Anglers on lakes want to see what is under the water before they cast. An echo sounder shows marks, not fish. They need a floating fish finder drone: a small craft, steered from a phone, that lowers a camera to the fish and sends live pictures back.

It must go ahead, astern and sideways, turn on the spot and hold its place in a light wind. The camera must look down on its way, and along the bottom once it gets there, also in dark water. It must stay at its depth without using power. The craft must float upright and right itself after a wave. A snagged camera must neither break the drive nor pull the craft under. Users change the battery and the microSD card at the bank without tools.

It lives in fresh water, sun and rain, and gets knocked against stones and boats. It is a mid-priced leisure product: cost matters, but so does a dry hull.

The maker assembles and tests in house. Its suppliers are those of any consumer marine firm: machine shops, sheet metal and casting works, moulders of plastic and rubber, powder metal, printing, circuit assembly, and catalogue parts.

| Item | Target |
|---|---|
| Yearly volume | 10,000 |
| Length and beam, antennas off | at most 310 × 190 mm |
| Mass with battery and camera | at most 2.0 kg |
| Camera depth | 28 m |
| Raising the camera from full depth | at most 4 min |
| Running time | 5 h at an average draw of 10 W |
| Supply | 10.8 V nominal, for the maker's 12.6 V charger |
| Jerk when lifted by hand | 100 N |
| Pull when towing a bait boat | 50 N |
| Wi-Fi range over water | 30 m |

**Design reasoning**

**What the loads come to**

At 28 m the water presses with 1,000 × 9.81 × 28 = 0.275 MPa. On a 30 mm camera window that is 0.275 × 707 mm² = 194 N, so I take 200 N. Camera and sinking weight come to about 0.3 kg, or 3 N in the line out of the water, and less under it. The hull sees only about 0.1 m of water, but it has a large seam and many openings. So there are two sealing problems: a small pod at high pressure, and a large hull at low pressure.

**Moving every way without a rudder**

Two stern propellers and a rudder can't push sideways. A cross tunnel at the bow could, but a 45 mm tunnel through 110 mm of bow takes 0.17 litres out of about 2.2.

I use four fixed, ducted thrusters at the corners, each at 35° to the keel. At an estimated 3 N each, they give 4 × 3 × cos 35° = 9.8 N ahead and 4 × 3 × sin 35° = 6.9 N sideways. Each acts 103 mm from the centre, so they turn the craft with 1.2 N m. With two propellers of each hand, their torques don't roll the craft when it runs ahead.

The motors are flooded outer-rotor kits with polymer bushes, so there is no shaft seal to wear. Each needs 0.02 N m at 3,000 rpm, which takes 1.15 A at 9.9 V; its peak is 0.04 N m. The blades clear the ducts by 0.9 mm.

**Standing upright**

The waterplane gives a metacentric radius of π/4 × 73.9³ × 123.9 / 2.2 million mm³ = 18 mm. With battery, reel and boards alone, the centre of gravity lies too high for that to keep the hull upright. Five steel plates in the forward keel weigh 2,200 mm² × 15 mm × 7.85 g/cm³ = 260 g. They bring the centre of gravity to an estimated 30 mm under the seam, and balance the battery aft. Ribs box them in, so their three screws only hold them down. The tall dome is reserve buoyancy, and I don't ballast it away.

**Storing 29 m of line**

The line is 2 mm thick and carries an aramid cord and two twisted pairs. A dry drum would need a wiper on the moving line. A water film of 0.01 mm on 28 m brings in 1.8 ml on every trip. So the drum runs wet in a closed case that drains through the keel, and only its shaft passes to the dry side, through two lip seals.

The drum has a 20 mm core radius and is 40 mm wide. Eight layers of 20 turns hold 160 × 2π × 28 mm = 28.1 m at a pack radius of 36 mm. The rest nests or starts a ninth layer, under flanges of 41.3 mm radius. A drum half as wide would fill to 47 mm and push the heavy reel 11 mm higher.

A self-reversing screw of 4 mm lead turns at 17/34 of the drum's speed, so its guide moves 2 mm a turn, one line's width. Guide eye and outlet are flared at 6 mm radius, three line diameters. Keeper rings leave 0.6 mm beside the flanges, too little for a slack turn to get through.

**Holding, lifting and snagging**

A spur gearmotor would need a brake to hold the camera. A worm gearmotor of 100:1 locks itself. Lifting takes at most 3 N × 37 mm = 0.11 N m, and the gearbox is rated at 0.4 N m.

Between motor and drum lies a slip clutch: two linings at 4.9 mm mean radius, pressed with 82 N. With a friction of 0.25 it slips at 2 × 82 × 0.25 × 4.9 = 201 N mm, under the gearbox's limit whichever side pulls. That is 5.4 N in the line on the full drum and 9.6 N on the bare core, where the hull has about 12 N of reserve buoyancy. The controller stops winding at about 4 N, read from the motor's current.

The clutch's two disc springs are made to order, 0.3 mm thick. The thinnest standard ones of this size are 0.35 mm thick. Pressed to 145 N, they would hold to 17 N on the bare core and could pull the craft under. Eased to 82 N, they would reach 107 N, or 12.5 N in the line, if the stack came out 0.1 mm tighter; the thinner ones then reach only 86 N.

**Pictures through a turning drum**

The line is clamped in the drum, enters the hollow shaft by a slot, and is sealed there by a grommet. A four-circuit slip ring rides on the shaft's tail. The pairs carry 100 Mbit Ethernet with 24 V on top, because battery voltage would sag too far over 29 m. Nothing there is glued, so a damaged line can be renewed.

**A camera that looks down, then along**

The pod hangs from one pin with its lens down, and the sinker hangs from a second pin. The pod is slightly buoyant. When the sinker lands, the pod floats up to level, a swing of 90° without a motor. The lamp sits 33 mm beside the lens, to light less of the murk in front of it.

The camera's window is 2 mm toughened glass on a 26 mm opening. Taken as simply supported at its full radius, its stress is 1.21 × 0.275 × 15²/2² = 19 MPa. The bezel seals with a spigot and a 1.8 mm moulded ring in a 1.4 mm radial gap, a squeeze of 22%. A face seal would depend on four small screws round an odd outline. The waist between barrel and lamp is the soft place, so a 1.8 mm bulkhead props it. I estimate that the gland still opens 0.08 mm at full depth, which leaves 18%.

**Shells and what they are made of**

At 10,000 a year, moulds pay for nearly all plastic pieces. The hull parts at its widest line, so both shells draw up and down, with side pins for the lugs and a slide for the bow light. The upper one is ASA, which stands sun; the lower one is PC-ABS. Its rim and the PC-ABS card cover and button bezel see sun too, so a weathering test has to show whether they must change to ASA. Sixteen screws sit in a bumper rim outside the seal, so their holes can't leak into the hull. The seam's 1.78 mm O-ring has 1.4 mm of room, a squeeze of 21%.

Ducts and line clamps are glass-filled nylon for stiffness. The guide is acetal, because it slides on its rod and the line slides through it; the drum is acetal too. Propellers and pod are polycarbonate. The gears are sintered stainless steel, the trim plates stamped, the flat gaskets die-cut. Bearing seats in the reel case and lid are milled after moulding, since a moulding's scatter would use up much of the 0.08 mm of press fit.

**Power and leads**

10.8 V means three lithium cells in series. Upright in a triangle, they make a pack 54 mm across that latches into a well from below, so nobody opens the hull to change it. It holds 10.8 × 4.8 = 52 Wh.

Thruster leads run along a duct strut, up through the foot and through ribbed seals. Their plugs pass the seal bores, so each thruster is tested before it is fitted. The satellite receiver, compass and card slot lie under the crown, far from the motors. Leads between the shells need slack for opening the hull, which isn't in the model yet: the one from main board to motor driver is drawn only about 40 mm long. All of them must be lengthened before release.

**Building and opening it**

Thrusters, reel, dome, battery and pod are built and tested apart. Trim plates go into the lower shell first, then the reel on two pegs, the battery socket, thrusters and motor driver. The dome closes the hull, the keel cover follows, and pod and sinker are pinned on last. Battery and card come out by hand. Repairs to boards or reel start at the sixteen rim screws.

**Check against the brief**

- Length and beam: met, 278 × 170 mm. The beam is measured over the ducts; the rim is 157 mm wide.
- Mass: missed. The estimate is 2.2 kg, and the 260 g of trim plates is what carries it over. Without them the craft wouldn't stay upright, and running time and depth set the size of cells and line, so I ask the buyer before release: may it weigh 2.2 kg?
- Depth: the line reaches 28 m; the pod's seal at that pressure is to be tested.
- Raising: met, 160 turns at 54 rpm take 3.0 min.
- Running time: to be tested. New cells give 52 Wh / 10 W = 5.2 h; age or cold eats that margin, and all thrusters at 3,000 rpm draw 45 W and empty the pack in about 1.1 h.
- Supply: met, 3 × 3.6 = 10.8 V nominal and 3 × 4.2 = 12.6 V charged.
- 100 N jerk: to be tested. The pin presses on each 2.4 mm lug with 50 / (3 × 2.4) = 7 MPa; the crown's bending isn't worked out.
- 50 N tow: to be tested, above all where the lug joins the thin bumper.
- Wi-Fi range, holding place, righting and a dry hull: to be tested.
- Knocks: to be tested. The ducts stand outside the bumper rim and take many of them first.
- Moving every way: met by the layout.
- Floating upright: not shown. The metacentre lies 18 mm over the centre of buoyancy, whose height is still to be worked out. The metacentre must come out above the centre of gravity, with enough left for the 4 × 0.02 × cos 35° = 0.066 N m by which the propellers heel the craft when it goes sideways.
- Camera's view: the joint allows 90°; the pod's small buoyancy is to be tested, and so is the lamp's light in dark water.
- Holding depth without power: met. The worm locks, and the clutch between it and the drum holds 0.20 N m against a load of at most 0.11 N m.
- Snag: the drive's protection is to be tested, as a friction above 0.50 would lift the clutch past the gearbox's 0.4 N m. Not pulling the craft under is to be tested too: if a wave lifts the hull on a snagged line, the clutch slips at 201 / 21 = 9.6 N at most, on the bare core, against about 12 N of reserve buoyancy. That slip is to be measured as a pull on the line, because the drag of shaft seals, level wind and guide comes on top of it, and even without that drag a friction above 0.31 would still reach 12 N on the bare core.
- Without tools: the battery's latch opens by thumb, but it isn't shown that fingers can pull the pack off its sealed plug, as its sides narrow toward the hand; that pull is to be measured. The card's cover opens by a thumb screw, but the fingers' grip on the card in its slot is to be tested.
- Cost: not costed. The level wind, slip ring and clutch are many pieces for one reel.

design.py (build123d, millimetres) builds the pieces and their assembly, and ends with product, the parts list, where each made piece names the folder of its shop programs. Its other words: bodies: what moves as one, the first standing still; joins: how the copies of a body hold; joints: a tree, each at 0 in the pose drawn; after: joints that move first; holds_by: the pair that keeps a setting, or hand, or load; couples: gears, screws, belts and cables; cables: drawn only; order: each copy with the way it comes from, and how far; show: about six seconds of the product at work; stands: false if it is held, hung or bolted down; comes_out: pulls right out; slack: loose by nature, but captive; yearly: how many are made in a year; spec: the ratings, loads, sizes and flows of such a product; drives: what moves each axis; tools: tool points with their payload; balances: it walks, flies, swims or balances; unit: two parts of one bought reducer or screw. Part 1 of 4:

FILE: design.py
"""Fish finder drone: a floating hull with four ducted thrusters, a reel, and a camera pod on a tether."""

import math
from functools import cache

from build123d import *


# The hull's frame: +y is the bow, +x starboard, z = 0 the seam between the shells.
WALL, DRAFT, PIN_DRAFT, BOARD = 2.5, 1, 0.6, 1.6
CORNER_R, SMALL_R, SHUT_OFF = 1.2, 0.8, 4  # inside corners of the mouldings, with room and without; the lean of faces on which a mould's halves shut
GATE_RELIEF = 0.5  # how far a flat sinks a gate's scar under a fitting face
SIDES = (1, -1)
CORNERS = ((1, 1), (-1, 1), (1, -1), (-1, -1))  # starboard bow, port bow, starboard stern, port stern

# Thread-forming screws: pilot hole, clearance hole and boss for each size
PILOT = {1.7: 1.35, 2: 1.6, 2.5: 2, 3: 2.4}
CLEAR = {1.7: 2, 2: 2.3, 2.5: 2.9}
BOSS = {1.7: 3.8, 2: 4.6, 2.5: 5.6, 3: 6.2}
WASHER = 0.8  # DIN 9021 M3
FACE_GLAND = 0.78  # depth of the groove for a 1 mm O-ring under a connector's flange

# Rim: an open bumper ring on ribs. Places are angles on the ellipse, from the beam toward the ends.
HALF_BEAM, HALF_LENGTH = 73.5, 123.5
RIM_WIDTH, RIM_HEIGHT, BUMPER, RIM_RIB, RIM_SLOPE = 5, 6.5, 1.4, 1.6, 52
RIM_SCREWS, RIM_NOTCHES, RIM_GUSSETS, GUSSET_END = (0, 20, 30, 57, 90), (20, 57), (0, 30, 90), -14
RIM_CLEAR = 2.6  # ISO 273 coarse: the two shells shrink apart over their length
RIM_RIBS = (4, 8, 12, 16, 25, 35.5, 42, 49, 65.5, 75.5, 85)
GROOVE_IN, GROOVE_WIDTH, GROOVE_DEPTH, TONGUE, SEAM_CORD = 1.7, 2.2, 2.6, 1.2, 1.78

# Upper shell. Rows: height, half beam, bow, stern, wall.
DOME = [(0, 73.5, 123.5, -123.5, 3), (15, 72.3, 120.5, -121.5, 2.4), (30, 69.5, 114.5, -117, 2.4), (45, 64.5, 105, -109, 2.4),
        (60, 57, 91, -96.5, 2.4), (72, 48.5, 75.5, -81.5, 2.4), (82, 38.5, 57.5, -64.5, 2.4), (89, 27.5, 39, -46, 2.4), (93, 18, 24, -30, 2.4)]
CROWN, SPINE_R, SPINE_DRAFT, SPINE_BLEND, EDGE_R = 97, 24.5, 8, 20, 2
BROW_Y, BROW_R, BROW_FALL, STERN_FALL = -23, 7, 66, 23  # the crown rolls over into the stern slope
SLOPE = [(-39, 72), (-50, 59), (-62, 48.5), (-76, 39.5), (-93, 31.5)]
BUTTON_Y, TOWER_R, TOWER_TOP, BUTTON_THREAD, BEZEL_LEDGE, BEZEL_TOP = -41.5, 14.5, 92, 10, 2.1, 3.5
PAD, PAD_TOP = [(18.5, -40, 4), (18.5, -114.5, 4.5), (47, -81, 45), (47, -40, 4)], 54.5
PAD_KNEE, PAD_SWEEP, PAD_RISE = -58, 30, 34  # place, radius and angle of the curve in which each pad runs up into the slope
ANTENNA_X, ANTENNA_Y, SMA_THREAD, SMA_FLAT = 27, -91.5, 6.35, 2.8  # SMA bulkhead, 1/4-36
FLUTES, FLUTE_PITCH, FLUTE_WIDTH, FLUTE_DEPTH, FLUTE_FORE, FLUTE_AFT = 6, 4.1, 3.2, 1, 21, 17
LIGHT_Y, LIGHT_Z, LIGHT_RECESS_R, LENS_SEAT, LENS_D, LENS_HOLE = 85, 52.5, 13.5, 0.8, 20, 12
CARD_Y, CARD_D, CARD_LID, CARD_PLUG, CARD_FLOOR, THUMB_Y = 29.5, 37, 1.5, 31.6, 90, 50.5
CARD_LEAD_IN, CARD_GLAND_DEPTH = (1, 20), 2.7  # length and angle of the O-ring's lead-in, ISO 3601-2
CARD_SLOT, RESET_AT = (-5, 36), (-5, 29)  # microSD
SHACKLE_Y, SHACKLE_Z, SHACKLE_LEAN, LUG_X, LUG = -22, 101.5, 35, 5, 2.6
SHACKLE_WIDTH, SHACKLE_BOW, SHACKLE_TOP, SHACKLE_WIRE, CORD_D, STRAND, FERRULE_Z, LOOP_R, LOOP_Z = 23.6, 9.2, 15.2, 4.2, 7.2, 5.7, 28, 9.5, 61
HANDLE_SWING = [-36.5, 111.2]  # until it lies on the crown, and on the rim of the switch
SOCKET_Y, SOCKET_FLOOR, SOCKET_WELL, CAP_TOP = -106.5, 19, 15, 31.5
M8_FLAT, M8_SEAL, SMA_SEAL = 3.5, 9, 7  # the flat on the shanks of the stern socket and the pod's socket, and the bores of the O-rings under the flanges
CROWN_BOARD_Z, CROWN_SCREWS = 74, [(14, -14), (-14, -14), (10, 38), (-10, 20)]
RADIO_Z, RADIO_SCREWS = 64, [(s * 29, 14) for s in SIDES]
MAIN_Z, MAIN_SCREWS = 52, [(s * x, y) for s in SIDES for x, y in ((42, -14), (40, 42))]

# Lower shell and keel cover. Rows as above.
BOWL = [(0, 73.9, 123.9, -123.9, 4.2), (-20, 72.7, 122, -122, 3.8), (-40, 70.2, 118, -118, 2.8), (-60, 66, 111, -111, 2.4),
        (-80, 59.5, 100, -100, 2.4), (-95, 53, 89, -89, 2.4), (-110, 44, 73.5, -73.5, 2.4)]
KEEL, COVER_WALL, COVER_INSET = -102, 2, 3.5
STEP = [(8, -102, 18), (-28, -52, 55), (-75, -37.5, 120), (-170, -32)]  # y, z and radius of each corner
FAIRING = [(-25, 66, 112.5, -112.5, 2), (-40, 62.5, 107, -107, 2), (-55, 57.5, 98, -98, 2), (-70, 50, 85, -85, 2), (-82, 41, 70, -70, 2),
           (-91, 32, 54.5, -54.5, 2), (-97, 23, 39, -39, 2), (-101, 13.5, 23, -23, 2)]
OUTLET_Y, OUTLET_W, OUTLET_L, OUTLET_Z, OUTLET_SLOT, SUMP_AFT = 8, 36, 47, -85, (10, 42), -23.5
OUTLET_SCREWS = [(s * 10, OUTLET_Y + e * 17.5) for s, e in CORNERS]
OUTLET_PEG, OUTLET_PEG_TOP, OUTLET_PEGS = 3.6, -76.3, [(s * 10, OUTLET_Y + s * 10) for s in SIDES]  # they place the keel gasket and pilot the reel
RECESS, RECESS_Y, RECESS_TOP = (36.6, 45), 9.3, -88  # the keel cover's opening under the outlet
GUARD, GUARD_BAR, GUARD_POCKET, THUMB_NOTCH = (34, 17.5), 6.5, 17, 12
GILLS, GILL_FIRST, GILL_PITCH, GILL_WIDTH = [(33, 46), (33, 47), (35, 47), (40, 47), (40, 46)], -22.5, 9.5, 4  # inner and outer end of each
COVER_SCREWS, COVER_SEAT, DENT_X, DENT_Y, DENT_R, DENT_Z = [(s * 20, 57) for s in SIDES], -99.6, 31.3, -54, 4.5, -68
LABEL_Y, LABEL = 52, (27, 19)
SPRUE_Y, SPRUE_RELIEF = 47, (7, 0.6)  # the lower shell's sprue, and the keel cover's pocket for its scar
# Trim plates on the keel right the hull; they lie forward against the battery, and to starboard against the level wind
TRIM_PLATES, TRIM_PLATE, TRIM_Z, TRIM_PLAY, TRIM_SCREWS = 5, 3, COVER_SEAT + WALL, 0.2, [(-8, 50), (8, 50), (34.5, 29)]
TRIM_STOPS = [(-38, 50, 0), (39, 50, 0), (46, 29, 0), (-25, 70, 135), (25, 70, 45), (-14, 41, 90), (14, 41, 90), (25.5, 30, 0)]  # place and direction of each rib
TRIM = [(-41, 41, 2), (25.5, 41, 3), (25.5, 19, 3), (46, 19, 3), (41.4, 41, 20), (32.6, 60, 20), (18.5, 76, 2), (13, 76, 2), (7, 66.5, 4), (-7, 66.5, 4), (-13, 76, 2), (-18.5, 76, 2), (-32.6, 60, 20)]
TOW_Y, TOW_Z, TOW_WIDTH, TOW_LUG, TOW_END, TOW_PIN, TOW_PIN_HOLE = -132.3, -3.2, 21, 10, -149.5, 2, 1.95

# Thrusters. Their own frame: z along the axis toward the nose cone, x toward the hull.
THRUSTER_X, THRUSTER_Y, THRUSTER_Z, THRUSTER_ANGLE = 59, 96, -35, 35
DUCT_R, DUCT_LENGTH, DUCT_WALL, DUCT_PARTING, HUB_R, HUB_BACK, HUB_FRONT, NOSE_TIP = 24, 23, 1.6, 7, 11, 4.5, 11, 21
SCALLOP_GAP, SCALLOP_R, SCALLOP_TOP, SCALLOP_HOLES, SCALLOP_HOLE_X, SCALLOP_HOLE_Z = 0.6, 18, -12, (-26, 26), 20.2, -14.5
FOOT_REACH, FOOT, FOOT_X, FOOT_SCREWS, LEAD_Z = 32.3, 4.4, 29, (1.3, -7.7), 8.3
LEAD_HOLE, LEAD_SEAL, LEAD_NECK, LEAD_PLUG = 6, 6, 4.6, (5, 4.2, 1.4)  # the plug passes the neck over the seal
NOSE_SCREWS, NOSE_SEAT = 7, 13
HUB_HOLE, HUB_HOLE_R, HUB_SLIT, HUB_SLIT_ANGLE = 2.6, 6.5, 1.6, 27  # the lead's way through the hub
TUBE_D, TUBE_END, BUSH_D, BUSH_FLANGE, SHAFT_D, CLIP_Z, CLIP_GROOVE = 6.8, -8.5, 4.5, 0.75, 3, 7.9, (2.3, 0.65)
STATOR_D, BELL_D, BELL_END = 15, 19, -12.5
BLADES, BLADE_Z, BLADE_RISE, PITCH, TIP_R, SPINNER_TIP, SPINNER_PIT, PROPELLER_SCREWS = 3, -3.5, 3.3, 45, 21.6, -27, 0.9, [(0, s * 5.5) for s in SIDES]

# Reel. Its own frame: z along the drum's axis toward the bow, y up, x to port. All of it
REEL_Z, CASE_AFT, CASE_FACE, CASE_WALL, CASE_DRAFT, LID_FLANGE, LID_INSIDE = -22, -17, 35, 2.2, 0.7, 3.5, 42.5
LID_CORD, LID_GROOVE, LID_GROOVE_AT = 2, (2.6, 1.5), 2.1  # the O-ring is squeezed by a quarter
STAY_Y, STAY_Z, STAY_X = -33, 16.5, 9.5  # in the hull's frame: where the case's ear is screwed to the roof of the battery's well
CORE_R, FLANGE_R, PACK_R, DRUM_WIDTH, TETHER_D, CASE_R = 20, 41.3, 36, 40, 2, 42.6
BEND_R, KEEPER_R, KEEPER_GAP = 3 * TETHER_D, 39.6, 0.6  # no edge under the tether is tighter; no gap round the flanges lets it through
WINDOW_X, CLAMP_PAD, CLAMP_GRIP, GEAR_COVER_Z, GEAR_COVER, GATE_FLAT = -14.5, 1.2, 1.7, 35.6, 1.8, 1
MODULE, SHIFT, PINION_TEETH, IDLER_TEETH, WHEEL_TEETH, GEAR_Z, GEAR_WIDTH, TRAIN_ANGLE = 0.8, 0.3, 17, 35, 34, 38.2, 4, -40
TRAVERSE_LEAD, TRAVERSE, TRAVERSE_D, ROD_AT, ROD_LENGTH, SLEEVE, EYE_Y, EYE_D, HORN = 4, 19, 7, (14, -44.5), 68, (-1.5, 14.5), -47.4, 2.8, (5.2, 3)
REEL_SHAFT, REEL_SEAT, REEL_FLAT, REEL_TAIL, REEL_HEAD, REEL_BORE, GROMMET_BORE, TETHER_SLOT = 8, 7.5, 3.05, 6, 13, 2.5, 4, 3
NOSE_FIT, TAIL_FIT = 15.92, 12.92  # the seats of the bearings, milled after moulding
TAIL_END, TAIL_BEARING, TAIL_SEAL, HUB_END = 1, 9.5, 14.5, 19.3
TETHER_SOCKET, SOCKET_SPIGOT, WIRING_ROOM, GROMMET = (5.6, 4), 3, 10, 6  # one behind the other in the shaft's tail
NOSE_SEAL, NOSE_BEARING, HEAD_END = 44, 48.5, 58
# Slip clutch: two disc springs in series press with 82 N, and two linings of 4.9 mean radius and a friction of 0.25 slip at 0.2 N m
CLUTCH_D, CLUTCH_BORE, LINING, CLUTCH_PLATE, DISC_SPRING, CLUTCH_TORQUE = 12.5, 6.5, 1, 2, (6.2, 0.3, 0.45), 0.2  # spring: bore, thickness and fitted height; 0.7 high when free
CUP_D, CUP_BORE, CUP_FLOOR, CUP_MOUTH, CLUTCH_PIN, CLUTCH_PIN_Z, MOTOR_SHAFT = 16, 13.1, 1.5, 54, 2, 56, (5.97, 2.5)  # the motor's shaft: diameter and flat
PLATE_Z, PLATE, PLATE_SCREWS, GEARBOX_SCREWS = 67, 1.5, [(s * 20, y) for s in SIDES for y in (10, -34)], [(s * 9, y) for s in SIDES for y in (9, -24)]
SLIP_RING_D, SLIP_RING_LENGTH, SLIP_RING_FLANGE, SLIP_RING_SCREWS = 12.5, 14, 1.5, [(s * 11.5, 0) for s in SIDES]
FLOAT, SCREW_SHOULDER = 0.3, (3, 1.7)  # the slip ring's case floats on two shoulder screws
MAGNET_AT, GASKET, SQUEEZED = (26, 15), 1.5, 1.2

# Battery, about its own axis: three 21700 cells in series
BATTERY_Y, BATTERY_R, BATTERY_TOP, BATTERY_JOINT, BATTERY_SCREW_R, BATTERY_DRAFT = -56, 27, 6, -38.6, 21, 0.8
CELL_D, CELL_LENGTH, CELL_CIRCLE, CELL_FOOT, SPIGOTS = 21.2, 70.2, 12.4, -73, (4.2, 4.2, 5)  # the thick spigot lets the lid on one way only
TURRET_D, PLUG_SEAT, SOLDER_CUP, SOLDER_CUPS = 25, 15, 3, [(0, -s * 2.5) for s in SIDES]  # the plug stands on a turret, over the spare length of its leads
PLUG_D, PLUG_KEY, PLUG_TIP, PLUG_SHANK, SOCKET_SHANK, SOCKET_SEAT, OVERTRAVEL = 10, 4.2, PLUG_SEAT + 10.5, (12, 5.4), (16, 7.3), PLUG_SEAT + 5, 1  # shanks: thread and flat
LATCH_Y, LATCH, LATCH_WIDTH, LATCH_ROOT, CATCH_Z, BARB = 29.2, 1.6, 11, -80, -97, 1.7
DRIVER_Z, DRIVER_SCREWS = 32, [(s * 15.25, BATTERY_Y + e * 15.25) for s, e in CORNERS]  # 30.5 mm stack pattern

# Pod. Its own frame: z = 0 the gasket face, z toward its back, y toward the lamp.
POD_R, POD_BARREL, POD_TOP, POD_DRAFT, POD_FACE, POD_LEDGE = 21.3, 49, 62, 0.6, -3.5, -0.9
POD_CORD, POD_GLAND, POD_GLAND_END, POD_SPIGOT, POD_SPIGOT_END = 1.8, -1.15, 1.5, -2.55, 4  # radial seal, squeezed by 22%
BULKHEAD, BULKHEAD_Y, BULKHEAD_ARCH, LAMP_BOSS = 1.8, 21.6, (17.4, 9.5), 21.2  # they bear the water's pressure on the lobe and round the lamp
POD_LUG_R, POD_LUG_D, POD_LUG_END, BEZEL_EAR, BEZEL_PITS = 22.4, 6.6, 6.5, 4.2, 18.3
LAMP_Y, LOBE_R, LOBE_ROOT, LOBE_KNEE, LOBE_FALL, WAIST_R = 33, 12, (4, 16.8), 20, 50, 4
POD_PLUG_Y, POD_BOSS_TOP, WINDOW_D, LAMP_WINDOW_D = 14.5, 63, 30, 15
UPPER_PIN, LOWER_PIN, RAIL_HOLES, EAR_R, PIN_D, FORK_GAP, CHEEK = (-15, 71.5), (-28.5, 18), [(-26, 30), (-25, 38)], 4.5, 3, 3.6, 2.6
CAMERA_Z, CAMERA_SCREWS, LAMP_Z, LAMP_SCREWS, LAMP_BOARD = 15, [(s * 15.6, 0) for s in SIDES], 6.5, [(s * 4.8, 21.5) for s in SIDES], 1
POD_BOARD_D, POD_BOARD_Z, POD_BOARD_SCREWS = 34, 38, [(s * 14.2, 0) for s in SIDES]

# Cable clamps, sinker and how they hang
CLAMP_R, CLAMP_HALF, CLAMP_STUD, CLAMP_SEAT, CLAMP_REACH, CLAMP_BEND, NIPPLE, TANG = 5.5, 3.5, 6.5, 4, 13, 6.5, 8, 3
SINKER_R, SINKER_LENGTH, SINKER_WALL, SINKER_SCREW_R, SINKER_CAP, SINKER_PIN, SINKER_FINS = 10.75, 55, 1.6, 11.3, 2, 8, 3
BEAD_Z, CLAMP_Z, SINKER_LINE = -150, -225, 44

ADD, CUT, KEEP = Mode.ADD, Mode.SUBTRACT, Mode.INTERSECT
ORIGIN = ((0, 0),)


def tan(degrees):
    return math.tan(math.radians(degrees))


def polar(r, degrees, about=(0, 0)):
    return about[0] + r * math.cos(math.radians(degrees)), about[1] + r * math.sin(math.radians(degrees))


def ring_of(r, count, first=0, about=(0, 0)):
    return [polar(r, first + 360 * k / count, about) for k in range(count)]


def peg(d, z0, z1, at=ORIGIN, draft=0, mode=ADD, on=Plane.XY):
    """Round pegs or holes from z0 to z1: d across at z0, and narrower toward z1 by the draft."""
    long, way = abs(z1 - z0), on.z_dir * math.copysign(1, z1 - z0)
    feet = [Plane(on.from_local_coords((x, y, z0)), on.x_dir, way) for x, y in at]
    add([Solid.make_cone(d / 2, d / 2 - long * tan(draft), long, p) if draft else Solid.make_cylinder(d / 2, long, p) for p in feet], mode=mode)


def slab(outline, z0, z1, draft=0, mode=ADD, on=Plane.XY):
    """An outline extruded from z0 to z1, and narrower toward z1 by the draft."""
    way = on.z_dir * math.copysign(1, z1 - z0)
    faces = [on.offset(z0).location * f for f in outline.faces()]
    extrude([f if f.normal_at().dot(way) > 0 else -f for f in faces], abs(z1 - z0), way, taper=draft, mode=mode)


def turned(points, mode=ADD):
    """A profile of (radius, z) revolved about Z; a third number rounds that corner."""
    revolve(Plane.XZ * shape(points), Axis.Z, mode=mode)


def revolved(points):
    with BuildPart() as p:
        turned(points)
    return p.part


def shape(points):
    """A polygon; a third number rounds that corner."""
    with BuildSketch() as s:
        Polygon(*[p[:2] for p in points], align=None)
        for p in points:
            if len(p) > 2 and p[2] > 0:
                fillet(s.vertices().sort_by_distance((*p[:2], 0))[0], p[2])
    return s.sketch


def oblong(w, h, r=0, at=ORIGIN):
    with BuildSketch() as s:
        with Locations(*at):
            RectangleRounded(w, h, r) if r else Rectangle(w, h)
    return s.sketch


def belt(circles, grow=0):
    """The outline of a belt round circles (x, y, r), given counter-clockwise."""
    spans = []
    for (x0, y0, r0), (x1, y1, r1) in zip(circles, circles[1:] + circles[:1]):
        spans.append(math.degrees(math.atan2(y1 - y0, x1 - x0) - math.acos((r0 - r1) / math.hypot(x1 - x0, y1 - y0))))
    with BuildSketch() as s:
        with BuildLine():
            for k, (x, y, r) in enumerate(circles):
                come, go, after = spans[k - 1], spans[k], circles[(k + 1) % len(circles)]
                ThreePointArc(*[polar(r + grow, come + (go - come) % 360 * t, (x, y)) for t in (0, 0.5, 1)])
                Line(polar(r + grow, go, (x, y)), polar(after[2] + grow, go, after[:2]))
        make_face()
    return s.sketch


def oval(z, a, bow, stern):
    return Wire([Edge.make_ellipse((bow - stern) / 2, a, Plane((0, (bow + stern) / 2, z), (0, -1, 0), (0, 0, 1)))])


def rim_line(z, out):
    return oval(z, HALF_BEAM + out, HALF_LENGTH + out, -HALF_LENGTH - out)


def rim_band(inner, outer, z0, z1):
    """A ring along the seam between two distances from the hull, thinner toward z1 by the draft."""
    lean, over = abs(z1 - z0) * tan(DRAFT), math.copysign(0.1, z1 - z0)
    return Solid.make_loft([rim_line(z0, outer), rim_line(z1, outer - lean)], True) - Solid.make_loft([rim_line(z0 - over, inner), rim_line(z1 + over, inner + lean)], True)


def rim_places(angles):
    """Places in the middle of the rim, x pointing outward, in all four quarters."""
    a, b = HALF_BEAM + RIM_WIDTH / 2, HALF_LENGTH + RIM_WIDTH / 2
    turns = [math.radians(t) for t in sorted({t % 360 for q in angles for t in (q, 180 - q, 180 + q, -q)})]
    return [Location((a * math.cos(t), b * math.sin(t), 0), math.degrees(math.atan2(a * math.sin(t), b * math.cos(t)))) for t in turns]


def egg(rows, depth=0, inset=0):
    """A smooth body through oval rows; depth is the share of each row's wall, and inset a further distance, below the skin."""
    wires = []
    for k, row in enumerate(rows):
        a, b = rows[max(k - 1, 0)], rows[min(k + 1, len(rows) - 1)]
        by = [(depth * row[4] + inset) * math.hypot(1, (b[i] - a[i]) / (b[0] - a[0])) for i in (1, 2, 3)]
        wires.append(oval(row[0], row[1] - by[0], row[2] - by[1], row[3] + by[2]))
    return Solid.make_loft(wires)


def moved_in(points, by, first, last):
    """A curve's points moved to its left; first and last are its directions at the ends."""
    ways = [Vector(first), *[(Vector(b) - Vector(p)).normalized() + (Vector(p) - Vector(a)).normalized() for a, p, b in zip(points, points[1:], points[2:])], Vector(last)]
    return [Vector(p) + Vector(-w.Y, w.X).normalized() * by for p, w in zip(points, ways)]


def creases(part, where, hollow=False):
    """The sharp edges of part whose middles satisfy where; hollow: its inside corners only."""
    sides, found = {}, []
    for face in part.faces():
        for edge in face.edges():
            if where(edge @ 0.5):
                sides.setdefault(edge, []).append(face.normal_at(edge @ 0.5))
    for edge, (a, *others) in sides.items():
        if others and a.get_angle(others[0]) > 5 and (not hollow or a.cross(others[0]).dot(edge % 0.5) < 0):
            found.append(edge)
    return found


def valleys(part, where):
    return creases(part, where, hollow=True)


def cross_hole(d, y, z, reach=30):
    """A hole along X."""
    peg(d, -reach, reach, [(y, z)], mode=CUT, on=Plane.YZ)


def hexagon(flats):
    with BuildSketch() as s:
        RegularPolygon(flats / 2, 6, major_radius=False)
    return s.sketch


def disc(d, at=ORIGIN):
    with BuildSketch() as s:
        with Locations(*at):
            Circle(d / 2)
    return s.sketch


def flatted(d, flat, at=ORIGIN):
    """Circles with a flat on their +x side, that far from the centre."""
    with BuildSketch() as s:
        with Locations(*at):
            Circle(d / 2)
            with Locations((flat, 0)):
                Rectangle(d, d, align=(Align.MIN, Align.CENTER), mode=CUT)
    return s.sketch


def cord(path, d):
    """A round cord along a path."""
    return Solid.sweep(Face(Wire.make_circle(d / 2, Plane(path @ 0, z_dir=path % 0))), path)


# ---------------------------------------------------------------- upper shell and its fittings

BROW_WAY, STERN_WAY = polar(1, 180 + BROW_FALL), polar(1, 180 + STERN_FALL)
STERN_DECK = Plane((0, SOCKET_Y, SLOPE[-1][1] + (SOCKET_Y - SLOPE[-1][0]) * tan(STERN_FALL)), (1, 0, 0), (0, -tan(STERN_FALL), 1))
FORWARD = Plane((0, 0, 0), (-1, 0, 0), (0, 1, 0))  # z toward the bow, y up
LIGHT = FORWARD.shift_origin((0, 0, LIGHT_Z)).offset(LIGHT_Y + LENS_SEAT)
ANTENNAS = [(s * ANTENNA_X, ANTENNA_Y) for s in SIDES]
CARD_GLAND = CARD_PLUG + 2.4  # O-ring of 1.5, squeezed by a fifth


def skyline(below):
    """The side view of all that lies over the flat crown and the stern slope."""
    line = moved_in([polar(BROW_R, 90 + BROW_FALL, (BROW_Y, CROWN - BROW_R)), *SLOPE], below, BROW_WAY, STERN_WAY)
    end, top = line[-1] + Vector(STERN_WAY) * 50, CROWN - below
    with BuildSketch() as s:
        with BuildLine():
            Spline(*line, tangents=(BROW_WAY, STERN_WAY))
            Polyline(line[-1], end, (end.X, 150), (140, 150), (140, top), (BROW_Y, top))
            RadiusArc((BROW_Y, top), line[0], below - BROW_R)
        make_face()
    return s.sketch


def light_recess(grow):
    """The scoop in front of the bow light: its back wall leans, and its floor drains forward."""
    r = LIGHT_RECESS_R + grow
    with BuildPart() as p:
        back = Plane((0, LIGHT_Y - grow, LIGHT_Z), (-1, 0, 0), (0, 1, tan(3)))
        extrude(back * belt([(0, 0, r), (0, 40, r + 3)]), 50, (0, 1, -tan(4)))
        fillet(p.faces().sort_by(Axis.Y)[0].edges(), 1.5 + grow)
    return p.part


def button_tower(w):
    foot, r = 40, TOWER_R - w + (TOWER_TOP - 40) * tan(3)
    with BuildPart() as p:
        slab(belt([(0, BUTTON_Y, r), (0, BUTTON_Y + 18, r)]), foot, TOWER_TOP - w, 3)
        fillet(p.edges().group_by(Axis.Z)[-1], 0.8 if w else 1.5)
    return p.part


def antenna_pad(w):
    top, knee = PAD_TOP - w, PAD_KNEE + w * tan(PAD_RISE / 2)
    with BuildPart() as p:
        with BuildSketch(mode=Mode.PRIVATE) as foot:
            add(shape(PAD))
            offset(amount=1.1 - w)
        slab(foot.sketch, PAD_TOP - 32, PAD_TOP + 25, 2)
        slab(shape([(-130, top), (knee, top, PAD_SWEEP + w), (knee + 40, top + 40 * tan(PAD_RISE)), (knee + 40, 120), (-130, 120)]), 0, 60, mode=CUT, on=Plane.YZ)
        fillet(creases(p.part, lambda m: m.Z > top - 1), 0.8 if w else 2)
    return p.part


@cache
def dome(depth=0):
    """The upper shell's body: its skin at depth 0, the room inside it at depth 1."""
    w, foot = WALL * depth, 50
    r = SPINE_R - w + (CROWN - foot) * tan(SPINE_DRAFT)
    with BuildPart() as p:
        add(egg(DOME, depth))
        slab(belt([(0, CARD_Y, r), (0, -45, r)]), foot, CROWN + 25, SPINE_DRAFT)
        fillet(creases(p.part, lambda m: foot - 10 < m.Z < CROWN), SPINE_BLEND + w)
        slab(skyline(w), -100, 100, mode=CUT, on=Plane.YZ)
        fillet(creases(p.part, lambda m: m.Z > 5), CORNER_R if depth else EDGE_R)
        add(light_recess(w), mode=CUT)
        fillet(creases(p.part, lambda m: m.Z > 5 and m.Y > LIGHT_Y - 5), CORNER_R if depth else 1.5)
        add([button_tower(w), antenna_pad(w), antenna_pad(w).mirror(Plane.YZ)])
        if not depth:
            fillet(creases(p.part, lambda m: m.Z > 5), 3)
    return p.part


@cache
def rim_rib(width, rise, root, hollows=False):
    """A rib from the hull to the bumper, x outward from the middle of the rim; its top climbs toward the hull by rise, and its root lies in the wall."""
    outer, knee, inner = RIM_WIDTH / 2 - 0.6, RIM_WIDTH / 2 - BUMPER, -root[1]
    with BuildPart() as p:
        slab(oblong(20, width), 0, 17, 0.7)
        slab(shape([(-root[0], 0), (outer, 0), (outer, RIM_HEIGHT), (knee, RIM_HEIGHT), (inner, RIM_HEIGHT + (knee - inner) * tan(rise))]), -10, 10, mode=KEEP, on=Plane.XZ)
        if hollows:
            peg(3.1, 17, 0, [(-0.5, s * width / 2) for s in SIDES], 0.7, CUT)
    return p.part


def rim(way, rises, root, hole, fittings=()):
    """The bumper with its ribs and screw blocks, above (way 1) or below (-1) the seam."""
    turn, screws = Rot(90 - 90 * way, 0, 0), rim_places(RIM_SCREWS)
    with BuildPart() as p:
        add([rim_band(RIM_WIDTH - BUMPER, RIM_WIDTH, 0, way * RIM_HEIGHT), *(at * turn * rim_rib(RIM_RIB, rises[0], root) for at in rim_places(RIM_RIBS)),
             *(at * turn * rim_rib(7.6, rises[1], root, True) for at in screws), *fittings])
        add([*rim_notches(*sorted((-way, way * 1.5))), *(at * turn * Solid.make_cylinder(hole / 2, 16) for at in screws)], mode=CUT)
    return p.part


def rim_notches(z0, z1):
    """Pry notches in the seam."""
    return [at * Solid.make_box(3, 4, z1 - z0, Plane((RIM_WIDTH / 2 - 0.6, -2, z0))) for at in rim_places(RIM_NOTCHES)]


def rim_holes():
    return [(at.position.X, at.position.Y) for at in rim_places(RIM_SCREWS)]


def shackle_lug():
    with BuildPart() as p:
        slab(shape([(SHACKLE_Y - 3.8, CROWN - 1), (SHACKLE_Y + 17, CROWN - 1), (SHACKLE_Y + 2.5, SHACKLE_Z + 3.8, 3), (SHACKLE_Y - 3.4, SHACKLE_Z + 3.8, 3)]), -LUG, LUG, on=Plane.YZ)
        slab(oblong(LUG, 80), CROWN - 1, CROWN + 12, DRAFT, KEEP)
    return p.part


def dome_bosses():
    """The bosses that carry the boards: place, height of the face, depth of the hole."""
    return [*((at, CROWN_BOARD_Z + BOARD, 12) for at in CROWN_SCREWS), *((at, RADIO_Z + 1, 12) for at in RADIO_SCREWS),
            *((at, MAIN_Z + BOARD, 11) for at in MAIN_SCREWS)]


def dome_room(depth=1):
    """The room under the dome, less the card bay and the stern socket's well."""
    w = WALL * depth
    with BuildPart() as p:
        add(dome(depth))
        peg(CARD_GLAND + 1.9 * w, CROWN, CARD_FLOOR - 0.8 * w, [(0, CARD_Y)], 3, CUT)
        fillet(creases(p.part, lambda m: m.Z > CROWN - w - 1 and math.hypot(m.X, m.Y - CARD_Y) < CARD_D / 2 + w), SMALL_R)
        peg(6.6, CROWN, CARD_FLOOR - 0.8 * w, [(0, THUMB_Y - 0.4)], DRAFT, CUT)
        peg(SOCKET_WELL + 0.4 + 1.8 * w, CAP_TOP + 2, SOCKET_FLOOR - w, [(0, SOCKET_Y)], DRAFT, CUT)
        fillet(creases(p.part, lambda m: m.Z > SOCKET_FLOOR and math.hypot(m.X, m.Y - SOCKET_Y) < SOCKET_WELL / 2 + w + 0.5), SMALL_R)
    return p.part


def card_gland():
    """The bore that squeezes the card cover's O-ring. A cone with rounded edges leads the ring in."""
    (long, angle), r, seat = CARD_LEAD_IN, CARD_GLAND / 2, CROWN - CARD_LID
    mouth, floor = r + long * tan(angle), seat - CARD_GLAND_DEPTH
    return Pos(0, CARD_Y) * revolved([(0, floor), (r, floor), (r, seat - long, 1), (mouth, seat, 0.3), (mouth + 0.5, seat), (mouth + 0.5, CROWN), (0, CROWN)])


def flute(x):
    """A groove with sloping sides down the stern slope."""
    fore, aft = BUTTON_Y - math.sqrt(FLUTE_FORE**2 - x * x), SOCKET_Y + math.sqrt(FLUTE_AFT**2 - x * x)
    section = ((-FLUTE_WIDTH / 2, -0.2), (-0.4, FLUTE_DEPTH), (0.4, FLUTE_DEPTH), (FLUTE_WIDTH / 2, -0.2))
    with BuildPart() as p:
        add(Solid.make_loft([Plane.YZ.offset(x + across).location * skyline(deep).wire() for across, deep in section], True))
        slab(oblong(FLUTE_PITCH, fore - aft, at=[(x, (fore + aft) / 2)]), 20, 70, mode=KEEP)
    return p.part


def make_upper_shell():
    with BuildPart() as room:
        add(dome_room())
        with BuildPart(mode=CUT):
            for at, z, depth in dome_bosses():
                peg(BOSS[2] - 0.2 + 2 * (CROWN - z) * tan(0.5), CROWN, z, [at], 0.5)
                peg(PILOT[2] + 0.05, z, z + depth, [at], PIN_DRAFT, CUT)
    with BuildPart() as openings:
        # card bay: the lid's seat, the O-ring's gland, the floor with its two openings, and the thumb screw's insert
        peg(CARD_D + 0.4, CROWN - CARD_LID, CROWN + 1, [(0, CARD_Y)])
        slab(oblong(6.4, 16, at=[(0, THUMB_Y + 2)]), CROWN - CARD_LID, CROWN + 1)
        add(card_gland())
        peg(CARD_PLUG + 0.5, CROWN - CARD_LID, CARD_FLOOR, [(0, CARD_Y)], DRAFT)
        slab(oblong(12.5, 2.6, 0.6, [CARD_SLOT]), CARD_FLOOR - 3, CARD_FLOOR)
        peg(4, CARD_FLOOR - 3, CARD_FLOOR, [RESET_AT])
        peg(3, CROWN, CROWN - CARD_LID - 5.6, [(0, THUMB_Y)])
        # button, sockets, light and shackle pin
        peg(24, TOWER_TOP, TOWER_TOP + 4, [(0, BUTTON_Y)])
        peg(BUTTON_THREAD + 0.2, TOWER_TOP - 4, TOWER_TOP + 1, [(0, BUTTON_Y)])
        slab(flatted(SMA_THREAD + 0.15, SMA_FLAT + 0.08, ANTENNAS), PAD_TOP - 3, PAD_TOP + 1)
        peg(SOCKET_WELL + 0.4, CAP_TOP, SOCKET_FLOOR, [(0, SOCKET_Y)], DRAFT)
        slab(flatted(8.2, M8_FLAT + 0.1, [(0, SOCKET_Y)]), SOCKET_FLOOR - 4, SOCKET_FLOOR)
        peg(LENS_HOLE, -6, 1, on=LIGHT)
        peg(PIN_D + 0.2, -10, 10, [(SHACKLE_Y, SHACKLE_Z)], on=Plane.YZ)
    with BuildPart() as p:
        add(dome())
        add([Pos(s * LUG_X, 0, 0) * shackle_lug() for s in SIDES])
        peg(LENS_D, -2, 0, on=LIGHT)
        add([flute((k - (FLUTES - 1) / 2) * FLUTE_PITCH) for k in range(FLUTES)], mode=CUT)
        add(room.part, mode=CUT)
        add(openings.part, mode=CUT)
        add(rim_band(-GROOVE_IN - GROOVE_WIDTH / 2 + 0.25, -GROOVE_IN + GROOVE_WIDTH / 2 - 0.25, 0, -TONGUE))
        add(rim(1, (RIM_SLOPE, RIM_SLOPE), (3.2, 5.9), PILOT[2]))
    return p.part


def make_card_cover():
    with BuildPart() as p:
        turned([(0, 0), (CARD_D / 2, 0), (CARD_D / 2, CARD_LID, 0.5), (0, CARD_LID)])
        slab(oblong(6, 10, 2, [(0, THUMB_Y - CARD_Y - 2.2)]), 0, CARD_LID)
        turned([(CARD_PLUG / 2 - 1.5, 0), (CARD_PLUG / 2, 0), (CARD_PLUG / 2, -2.8), (CARD_PLUG / 2 - 0.5, -4), (CARD_PLUG / 2 - 1.4, -4)])
        fillet(valleys(p.part, lambda m: math.hypot(m.X, m.Y) < CARD_PLUG / 2 + 0.1), SMALL_R)
        peg(CLEAR[2], 0, CARD_LID, [(0, THUMB_Y - CARD_Y)], mode=CUT)
    return p.part


def make_button_bezel():
    with BuildPart() as p:
        turned([(5.1, 1.15), (7, 1.15), (7, 0), (11.8, 0), (11.8, 1.2, 0.5), (9.2, 1.4), (7.8, BEZEL_TOP, 0.5), (6.1, BEZEL_TOP), (6.1, BEZEL_LEDGE), (5.1, BEZEL_LEDGE)])
    return p.part


def make_light_lens():
    with BuildPart() as p:
        turned([(0, 2), (LENS_D / 2, 2, 0.6), (LENS_D / 2, 0), (LENS_HOLE / 2 - 0.05, 0), (LENS_HOLE / 2 - 0.05, -2.4), (LENS_HOLE / 2 - 0.5, -3), (LENS_HOLE / 2 - 1.5, -3), (LENS_HOLE / 2 - 1.6, 0), (0, 0)])
        for r in (2, 4.4, 6.8):
            turned([(r - 0.9, 2), (r + 0.9, 2), (r + 0.3, 2.6), (r - 0.3, 2.6)])
        with BuildSketch(mode=Mode.PRIVATE) as visor:
            Circle(LENS_D / 2 + 1.5)
            Circle(LENS_D / 2 - 0.8, mode=CUT)
            add(oblong(30, 20, at=[(0, -8)]), mode=CUT)
        slab(visor.sketch, 0, 3)
        turned([(2.55, 0), (3.72, 0), (3.6, -7.8), (2.66, -7.8)])  # socket of the 5 mm LED
    return p.part


def make_socket_cap():
    with BuildPart() as p:
        deck = Plane(STERN_DECK.origin - (0, SOCKET_Y, 0), STERN_DECK.x_dir, STERN_DECK.z_dir)
        extrude(deck * belt([(0, 1.5, 9.5), (-15, -7.5, 1.5), (0, -6, 6), (15, -7.5, 1.5)]), 1.6, (0, 0, 1))
        extrude(deck * oblong(3.6, 5, 1, [(0, -12)]), 1.6, (0, 0, 1))  # tab for a fingernail
        slab(belt([(0, 1, 8), (0, -2, 8)]), SOCKET_FLOOR, CAP_TOP, 2)
        fillet(p.edges().group_by(Axis.Z)[-1], 1)
        split(bisect_by=deck, keep=Keep.TOP)
        peg(SOCKET_WELL + 0.55, CAP_TOP - 2, SOCKET_FLOOR + 2.2, draft=DRAFT)  # stops the well, a little tight
        peg(7.2, SOCKET_FLOOR, CAP_TOP - 2.5, mode=CUT)  # grips the M8 socket
    return p.part


def make_ferrule_half():
    """Two alike, turned against each other, squeeze both strands of the carrying loop."""
    with BuildPart() as p:
        slab(belt([(STRAND, 0, 6), (-STRAND, 0, 6)]), -6, 6, on=Plane.XZ)
        slab(oblong(40, 12), 0, 6, DRAFT, KEEP)
        peg(CORD_D - 0.4, -7, 7, [(s * STRAND, 0) for s in SIDES], mode=CUT, on=Plane.XZ)
        peg(PILOT[2], 0, 6, [(0, -2.7)], mode=CUT)
        peg(CLEAR[2], 0, 6, [(0, 2.7)], mode=CUT)
        peg(4.2, 3.2, 6, [(0, 2.7)], mode=CUT)
    return p.part


# ---------------------------------------------------------------- lower shell, keel cover and battery


def thruster_frame(side, end):
    s, c = math.sin(math.radians(THRUSTER_ANGLE)), math.cos(math.radians(THRUSTER_ANGLE))
    return Plane((side * THRUSTER_X, end * THRUSTER_Y, THRUSTER_Z), (-side * c, -end * s, 0), (-side * s, end * c, 0))


def under_thrusters(along, inboard=FOOT_X):
    """Plan places on a line beside each thruster's axis, such as that of its foot."""
    return [tuple(thruster_frame(*c).from_local_coords((inboard, 0, z)))[:2] for c in CORNERS for z in along]


def all_four(body):
    """A body drawn at the starboard bow thruster, at all four corners."""
    bow = thruster_frame(1, 1).location * body
    return [bow, bow.mirror(Plane.YZ), bow.mirror(Plane.XZ), bow.mirror(Plane.YZ).mirror(Plane.XZ)]


def scallops(grow):
    wall, top = DUCT_R + SCALLOP_GAP + grow, SCALLOP_TOP - THRUSTER_Z + grow
    with BuildPart() as p:
        slab(shape([(wall - top * tan(DRAFT), top, SCALLOP_R + grow), (-30, top), (-30, -80), (wall + 80 * tan(DRAFT), -80)]), -62, 62)
    return all_four(p.part)


def channels(grow):
    """Upright channels in which the thrusters' feet are screwed."""
    lean = 80 * tan(DRAFT)
    with BuildPart() as p:
        outline = oblong(40, DUCT_LENGTH + 1 + 2 * (grow + lean), 1.5 + grow + lean, [(FOOT_REACH + 0.5 + grow + lean - 20, 0)])
        slab(outline, 80, -FOOT / 2 - grow, DRAFT, on=Plane.XZ)
        if grow:
            fillet(p.edges().group_by(Axis.Y)[-1], 2)
    return all_four(p.part)


@cache
def underside(above=0):
    """All that lies under the flat keel and the step toward the stern."""
    with BuildPart() as p:
        with BuildSketch(mode=Mode.PRIVATE) as side:
            add(shape([(170, KEEL), *STEP, (STEP[-1][0], -160), (170, -160)]))
            if above:
                offset(amount=above, kind=Kind.INTERSECTION)
        slab(side.sketch, -120, 120, on=Plane.YZ)
    return p.part


def sump(w):
    """The bulge under the reel, which the keel cover hides"""
    with BuildPart() as p:
        add(egg(FAIRING[:-2], inset=3 + w))
        slab(shape([(SUMP_AFT + w - 0.6, -30), (SUMP_AFT + w + 0.4, OUTLET_Z + w), (22, OUTLET_Z + w), (22, -30)]), -80, 80, mode=KEEP, on=Plane.YZ)
        if w:
            fillet(creases(p.part, lambda m: m.Z < -31 and m.Y < 21), CORNER_R)
    return p.part


@cache
def bowl(depth=0):
    """The lower shell's body: its skin at depth 0, the room inside it at depth 1."""
    w = WALL * depth
    with BuildPart() as p:
        add(egg(BOWL, depth))
        add(underside(w), mode=CUT)
        fillet(creases(p.part, lambda m: m.Z < -5), CORNER_R if depth else 3)
        for pockets in (scallops(w), channels(w)):
            add(pockets, mode=CUT)
            if depth:
                fillet(creases(p.part, lambda m: m.Z < -5), CORNER_R)
        add(sump(w))
        slab(oblong(OUTLET_W + 6 + 2 * w, OUTLET_L + 6 + 2 * w, 4 + w, [(0, OUTLET_Y)]), KEEL - 2, OUTLET_Z + w, DRAFT, CUT)
        fillet(creases(p.part, lambda m: m.Z < OUTLET_Z + w - 1 and abs(m.X) < OUTLET_W / 2 + 4 + w and abs(m.Y - OUTLET_Y) < OUTLET_L / 2 + 4 + w), CORNER_R if depth else BEND_R - COVER_WALL)
        if not depth:
            fillet(valleys(p.part, lambda m: m.Z < -55 and -25 < m.Y < 36), CORNER_R)
        peg(10 + 2 * w, KEEL - 1, COVER_SEAT + w, COVER_SCREWS, 3, CUT)
    return p.part


def battery_tube(w):
    """The well of the battery, open below. Its roof stops the pack, and a cup in the roof takes the pack's turret and holds the socket."""
    foot, top = -64, BATTERY_TOP + OVERTRAVEL + w
    with BuildPart() as p:
        peg(2 * (BATTERY_R + 0.6 + 0.9 * w), foot, top, [(0, BATTERY_Y)], 0.7)
        fillet(p.edges().group_by(Axis.Z)[-1], 1 + w)
        peg(TURRET_D + 1.4 + 2 * w, top, SOCKET_SEAT + w, [(0, BATTERY_Y)], DRAFT)
        fillet(p.edges().group_by(Axis.Z)[-1], 1 + w)
        fillet(valleys(p.part, lambda m: m.Z > foot), CORNER_R)
    return p.part


DENTS = [(s * DENT_X, DENT_Y) for s in SIDES]
STAYS, SCALLOP_PITS, LEADS = [(s * STAY_X, STAY_Y) for s in SIDES], under_thrusters(SCALLOP_HOLES, SCALLOP_HOLE_X), under_thrusters([LEAD_Z])
WELL_ROOF, FOOT_TOP, TRIM_TOP = BATTERY_TOP + OVERTRAVEL + WALL, THRUSTER_Z + FOOT / 2, TRIM_Z + TRIM_PLATES * TRIM_PLATE
LEAD_SHOULDER = FOOT_TOP + LEAD_SEAL + 0.3


def trim_cradle():
    """Ribs from the hull's walls box the trim plates in and take every knock from the side; three posts only hold them down."""
    floor = KEEL + 1
    with BuildPart() as p:
        for x, y, turn in TRIM_STOPS:
            slab(Location((x, y), turn) * oblong(24 if turn != 90 else 10, 2), floor, TRIM_TOP - 1, PIN_DRAFT)
        with BuildSketch(mode=Mode.PRIVATE) as seat:
            add(shape(TRIM))
            offset(amount=TRIM_PLAY + 0.15)
        slab(seat.sketch, TRIM_TOP, floor, 0.5, CUT)
        peg(BOSS[3] + 0.4, floor, TRIM_TOP - 0.5, TRIM_SCREWS, PIN_DRAFT)
        for size in ((12, 1.6), (1.6, 12)):
            slab(oblong(*size, at=TRIM_SCREWS), floor, TRIM_Z, DRAFT)
    return p.part


def rim_gussets():
    """Short upright ribs on the skin, under the rim."""
    with BuildPart() as rib:
        slab(oblong(3, 1.4, at=[(-RIM_WIDTH / 2 - 1, 0)]), 0.5 - RIM_HEIGHT, GUSSET_END, PIN_DRAFT)
    return [at * rib.part for at in rim_places(RIM_GUSSETS)]

def make_lower_shell():
    with BuildPart() as inside:
        # battery well with the motor driver's bosses on its roof, and blind bosses for the screws from outside
        add(battery_tube(WALL))
        peg(BOSS[2.5] + 0.3, WELL_ROOF - 1, DRIVER_Z, DRIVER_SCREWS, 0.8)
        peg(BOSS[2.5] + 0.4, FOOT_TOP, FOOT_TOP + 11, under_thrusters(FOOT_SCREWS), DRAFT)
        peg(LEAD_HOLE + 3.4, FOOT_TOP, LEAD_SHOULDER + 1.8, LEADS, DRAFT)
        peg(BOSS[2.5] + 0.4, WELL_ROOF - 4, STAY_Z, STAYS, 0.8)
        peg(BOSS[2.5] + 0.4, COVER_SEAT, COVER_SEAT + 10, COVER_SCREWS, 0.8)
        peg(BOSS[2.5], SCALLOP_HOLE_Z - 8, SCALLOP_HOLE_Z + 2, SCALLOP_PITS, 0.8)
        add(trim_cradle())
        peg(OUTLET_PEG, OUTLET_Z + WALL - 0.1, OUTLET_PEG_TOP - 2, OUTLET_PEGS, PIN_DRAFT)
        peg(OUTLET_PEG - 0.1, OUTLET_PEG_TOP - 2, OUTLET_PEG_TOP, OUTLET_PEGS, 30)
    with BuildPart() as openings:
        add(battery_tube(0))
        slab(flatted(SOCKET_SHANK[0] + 0.2, SOCKET_SHANK[1] + 0.1, [(0, BATTERY_Y)]), SOCKET_SEAT - 1, SOCKET_SEAT + WALL + 1)
        peg(PILOT[2.5] + 0.05, STAY_Z + 1, WELL_ROOF + 0.5, STAYS, PIN_DRAFT)
        peg(2.4, SCALLOP_HOLE_Z - 9, SCALLOP_HOLE_Z, SCALLOP_PITS, PIN_DRAFT)
        peg(PILOT[2.5] + 0.1, DRIVER_Z + 1, DRIVER_Z - 9, DRIVER_SCREWS, PIN_DRAFT)
        peg(3, BATTERY_TOP, DRIVER_Z - 11, DRIVER_SCREWS, PIN_DRAFT)
        peg(PILOT[2.5], FOOT_TOP - 1, FOOT_TOP + 9, under_thrusters(FOOT_SCREWS), PIN_DRAFT)
        # each lead's seal goes in from outside against a shoulder, and the duct's foot shuts it in
        peg(LEAD_HOLE + 0.8, FOOT_TOP - 0.1, FOOT_TOP + 0.8, LEADS, 25)
        peg(LEAD_HOLE + 0.06, FOOT_TOP, LEAD_SHOULDER, LEADS, PIN_DRAFT)
        peg(LEAD_NECK, LEAD_SHOULDER, LEAD_SHOULDER + 3, LEADS)
        slab(oblong(*OUTLET_SLOT, 3, [(0, OUTLET_Y)]), OUTLET_Z - 1, OUTLET_Z + WALL + 1)
        peg(CLEAR[2.5], OUTLET_Z - 1, OUTLET_Z + WALL + 1, OUTLET_SCREWS)
        peg(PILOT[2.5], COVER_SEAT - 1, COVER_SEAT + 8, COVER_SCREWS, PIN_DRAFT)
        peg(PILOT[3] + 0.12, TRIM_TOP, TRIM_Z - 1, TRIM_SCREWS, 0.5)
        peg(PILOT[2.5] + 0.05, DENT_Z, DENT_Z + 10, DENTS, PIN_DRAFT)
        peg(2.8, -39, DENT_Z + 12, DENTS, PIN_DRAFT)
    with BuildPart() as lug:
        slab(oblong(TOW_LUG, 7.6, 0.4, [(0, TOW_Y + 1)]), 0, -RIM_HEIGHT, DRAFT)
        cross_hole(TOW_PIN, TOW_Y, TOW_Z, TOW_LUG)
    with BuildPart() as p:
        add(bowl())
        peg(BOSS[2.5] + 0.6, -42.5, DENT_Z + COVER_WALL, DENTS, 0.8)
        with BuildPart(mode=CUT) as hold:
            add(bowl(1))
            add(inside.part, mode=CUT)
            fillet(creases(hold.part, lambda m: m.Z < -5 and math.hypot(m.X, m.Y - BATTERY_Y) < BATTERY_R + WALL + 1), CORNER_R)
        with BuildPart():
            add(inside.part)
            split(bisect_by=Plane.XY.offset(-1), keep=Keep.TOP)
        add([openings.part, rim_band(-GROOVE_IN - GROOVE_WIDTH / 2, -GROOVE_IN + GROOVE_WIDTH / 2, 0.2, -GROOVE_DEPTH)], mode=CUT)
        add(rim(-1, (25, 0), (2.6, 3.6), RIM_CLEAR, [*rim_gussets(), lug.part]))
    return p.part


def trim_plate_outline():
    with BuildSketch() as s:
        add(shape(TRIM))
        add(disc(BOSS[3] + 1.4, [*TRIM_SCREWS, *COVER_SCREWS]), mode=CUT)  # clear of the posts, and of the bosses whose holes are wet
    return s.sketch


def make_trim_plate():
    with BuildPart() as p:
        slab(trim_plate_outline(), 0, TRIM_PLATE)
    return p.part


def finger_dents(grow):
    """The back of each fore wall is cut short, so that it ends in a land at the battery's opening."""
    foot, r = DENT_Z - 28, DENT_R + grow + 28 * tan(SHUT_OFF)
    with BuildPart() as p:
        for s in SIDES:
            slab(belt([(s * DENT_X, DENT_Y, r), (s * 20, DENT_Y, r + 5)]), foot, DENT_Z + grow, SHUT_OFF)
        if grow:
            slab(oblong(100, 40, at=[(0, DENT_Y + r + 3.3 - 20)]), foot, DENT_Z + grow, SHUT_OFF, KEEP)
    return p.part


def recessed(body, w):
    """The body less the recess under the outlet, w below its skin. A trailing tether bends round the mouth, which is rounded for it"""
    wide, long = (v + 2 * w for v in RECESS)
    with BuildPart() as p:
        add(body)
        slab(oblong(wide, long, 1.8 + w, [(0, RECESS_Y)]), KEEL - 3, -45, DRAFT, CUT)
        fillet(creases(p.part, lambda m: m.Z < -60 and abs(m.X) < wide / 2 + 0.1 and abs(m.Y - RECESS_Y) < long / 2 + 0.1), BEND_R - w)
    return p.part


@cache
def fairing(depth=0, recess=True):
    """The keel cover's bulge: its skin at depth 0, the room inside it at depth 1."""
    w = COVER_WALL * depth
    with BuildPart() as p:
        add(recessed(egg(FAIRING, depth), w + 0.2) if recess else egg(FAIRING, depth))
        if depth:
            split(bisect_by=Plane.XY.offset(FAIRING[-1][0] + w), keep=Keep.TOP)
            add([*scallops(w)[2:], *channels(w)[2:], finger_dents(w)], mode=CUT)
    return p.part


def latch_guard(w):
    """A pad round the battery's tab, level with the flat of the keel: ashore the hull stands on it, and under way the tether trails over its round nose."""
    (wide, long), fore, foot = GUARD, RECESS_Y - RECESS[1] / 2 - 0.3, KEEL - COVER_WALL + w
    with BuildPart() as p:
        slab(oblong(wide - 2 * w, long - 2 * w, BEND_R + 0.6 - w, [(0, fore - long / 2)]), KEEL + 7 + w, foot, DRAFT)
        fillet(p.edges().group_by(Axis.Z)[0], BEND_R - w)
        slab(oblong(GUARD_POCKET + 2 * w, long + 2 * w, 1 + w, [(0, fore - long / 2 - GUARD_BAR)]), foot, KEEL + 8 + w, DRAFT, CUT)
    return p.part


def make_keel_cover():
    catch, fore = BATTERY_Y + LATCH_Y + LATCH + 0.2, RECESS_Y + RECESS[1] / 2
    with BuildPart() as hull_side:
        add([recessed(Solid.make_box(200, 300, 220, Plane((-100, -150, -110))) - underside(), COVER_WALL), fairing(1), latch_guard(COVER_WALL)])
        slab(oblong(RECESS[0] + 20, RECESS[1] + 20, at=[(0, RECESS_Y)]), RECESS_TOP, -40)
        slab(oblong(LATCH_WIDTH + 5, 5, at=[(0, catch + 0.5)]), KEEL - 1, CATCH_Z, DRAFT, CUT)
        peg(9.2, KEEL - 1, COVER_SEAT, COVER_SCREWS, 3, CUT)
    with BuildPart() as p:
        add([recessed(egg(BOWL, inset=COVER_INSET) - underside(-COVER_WALL), 0), fairing()])
        fillet(valleys(p.part, lambda m: m.Z < -30 and (abs(m.X) > RECESS[0] / 2 or m.Y < BATTERY_Y)), COVER_WALL / 2)
        add(latch_guard(0))
        add([*scallops(0)[2:], *channels(0)[2:], finger_dents(0)], mode=CUT)
        add(hull_side.part, mode=CUT)
        with BuildPart(mode=CUT):
            peg(2 * BATTERY_R + 2, KEEL - 3, DENT_Z + 5, [(0, BATTERY_Y)], 0.7)
            slab(oblong(LATCH_WIDTH + 1.5, 10, at=[(0, catch - 5)]), KEEL - 3, CATCH_Z + 3)
            for k, (inner, outer) in enumerate(GILLS):
                y, r = GILL_FIRST - k * GILL_PITCH, GILL_WIDTH / 2 + 0.4
                for s in SIDES:
                    slab(belt([(s * (inner + r - 0.4), y, r), (s * (outer - r + 0.8), y, r)]), -95, -48, DRAFT)
            slab(oblong(*LABEL, 1, [(0, LABEL_Y)]), KEEL - 3, KEEL - COVER_WALL + 0.4)
            slab(oblong(THUMB_NOTCH, 2, at=[(0, fore - 0.7)]), KEEL - 3, OUTLET_Z, DRAFT)
            slab(oblong(THUMB_NOTCH + 2, 3, 1, [(0, fore + BEND_R + 1.8)]), KEEL - 3, KEEL - COVER_WALL + 0.6)
            peg(SPRUE_RELIEF[0], KEEL, KEEL - SPRUE_RELIEF[1], [(0, SPRUE_Y)], 30)
            peg(5.6, KEEL - 3, COVER_SEAT - COVER_WALL, COVER_SCREWS)
            peg(CLEAR[2.5], KEEL - 3, COVER_SEAT, COVER_SCREWS)
            peg(CLEAR[2.5], DENT_Z, DENT_Z + COVER_WALL, DENTS)
    return p.part


def make_outlet_frame():
    """The tether runs over its flared lips, and the bead stops against it."""
    wide, long = OUTLET_SLOT
    with BuildPart() as p:
        slab(oblong(2 * OUTLET_W, 2 * OUTLET_L), WALL, WALL - BEND_R - 0.1)
        slab(oblong(wide - 4.5, long - 3.6, 2), WALL, -2 * BEND_R, mode=CUT)
        fillet(p.faces().sort_by(Axis.Z)[0].inner_wires()[0].edges(), BEND_R)
        with BuildPart(mode=KEEP):
            slab(oblong(OUTLET_W - 3, OUTLET_L - 0.6, 3), 0, -WALL)
            slab(oblong(wide - 0.4, long - 0.4, 2.8), 0, WALL)
        slab(oblong(1.2, 26, 0.5, [(s * x, 0) for s in SIDES for x in (8, 11, 14)]), -WALL, -WALL - 0.8)
        peg(CLEAR[2.5], -WALL, 0, [(x, y - OUTLET_Y) for x, y in OUTLET_SCREWS], mode=CUT)
    return p.part


def keel_gasket_outline():
    with BuildSketch() as s:
        RectangleRounded(32, OUTLET_L + 1.5, 4)
        add(oblong(*OUTLET_SLOT, 3), mode=CUT)
        add([disc(d, [(x, y - OUTLET_Y) for x, y in places]) for d, places in ((5, OUTLET_SCREWS), (OUTLET_PEG, OUTLET_PEGS))], mode=CUT)
    return s.sketch


def make_keel_gasket():
    with BuildPart() as p:
        slab(keel_gasket_outline(), 0, GASKET)
    return p.part


def make_tow_eye():
    """About its pin, which goes through the lug on the lower shell."""
    low, end, half = -RIM_HEIGHT - TOW_Z, TOW_END - TOW_Y, TOW_WIDTH / 2
    with BuildPart() as p:
        slab(oblong(TOW_WIDTH, 8, 0.8, [(0, -0.5)]), low, 1.8 - TOW_Z, DRAFT)
        slab(shape([(-half + 0.2, -3), (-half + 0.2, end, 7), (half - 0.2, end, 7), (half - 0.2, -3)]), low, low + 5, DRAFT)
        slab(shape([(-7.7, -6, 1.5), (-7.7, end + 2.8, 5), (7.7, end + 2.8, 5), (7.7, -6, 1.5)]), low + 5, low, DRAFT, CUT)
        slab(oblong(TOW_LUG + 0.5, 10, at=[(0, 2)]), low, -TOW_Z, DRAFT, CUT)
        cross_hole(TOW_PIN_HOLE, 0, 0)
    return p.part


CELLS, BATTERY_SCREWS = ring_of(CELL_CIRCLE, 3, 90), ring_of(BATTERY_SCREW_R, 3, 30)
BATTERY_SEAT, LID_JOINT, PLUG_BACK = BATTERY_JOINT - 3, BATTERY_JOINT + SQUEEZED, PLUG_SEAT - 5


def battery_cup(w):
    """The lower half of the battery, whose end lies flush in the keel cover."""
    with BuildPart() as p:
        peg(2 * (BATTERY_R - w), BATTERY_JOINT, KEEL, draft=BATTERY_DRAFT)
        add(Pos(0, -BATTERY_Y, 0) * egg(FAIRING, inset=w), mode=KEEP)
    return p.part


def battery_bosses(d, root, face):
    """Cut from the room: three bosses that grow out of the wall."""
    slab(Sketch([belt([(*at, d / 2), (*beyond, d / 2 - 0.5)]) for at, beyond in zip(BATTERY_SCREWS, ring_of(BATTERY_R, 3, 30))]), root, face, BATTERY_DRAFT, CUT)


def cell_ribs(root, seat):
    """Cut from the room: ribs that bear on the cells' ends, and longer ones that stand outside and between them."""
    lean, guard = abs(seat - root) * tan(BATTERY_DRAFT), seat + math.copysign(8, seat - root)
    for inner, outer, end in ((14, BATTERY_R - 1, seat), (CELL_CIRCLE + CELL_D / 2 + 0.1, BATTERY_R, guard), (-18, -10.5, guard)):
        rib = oblong(1.5 + 2 * lean, outer - inner + 2 * lean, at=[(0, (inner + outer) / 2)])
        slab(Sketch([Rot(0, 0, 120 * k) * rib for k in range(3)]), root, end, BATTERY_DRAFT, CUT)
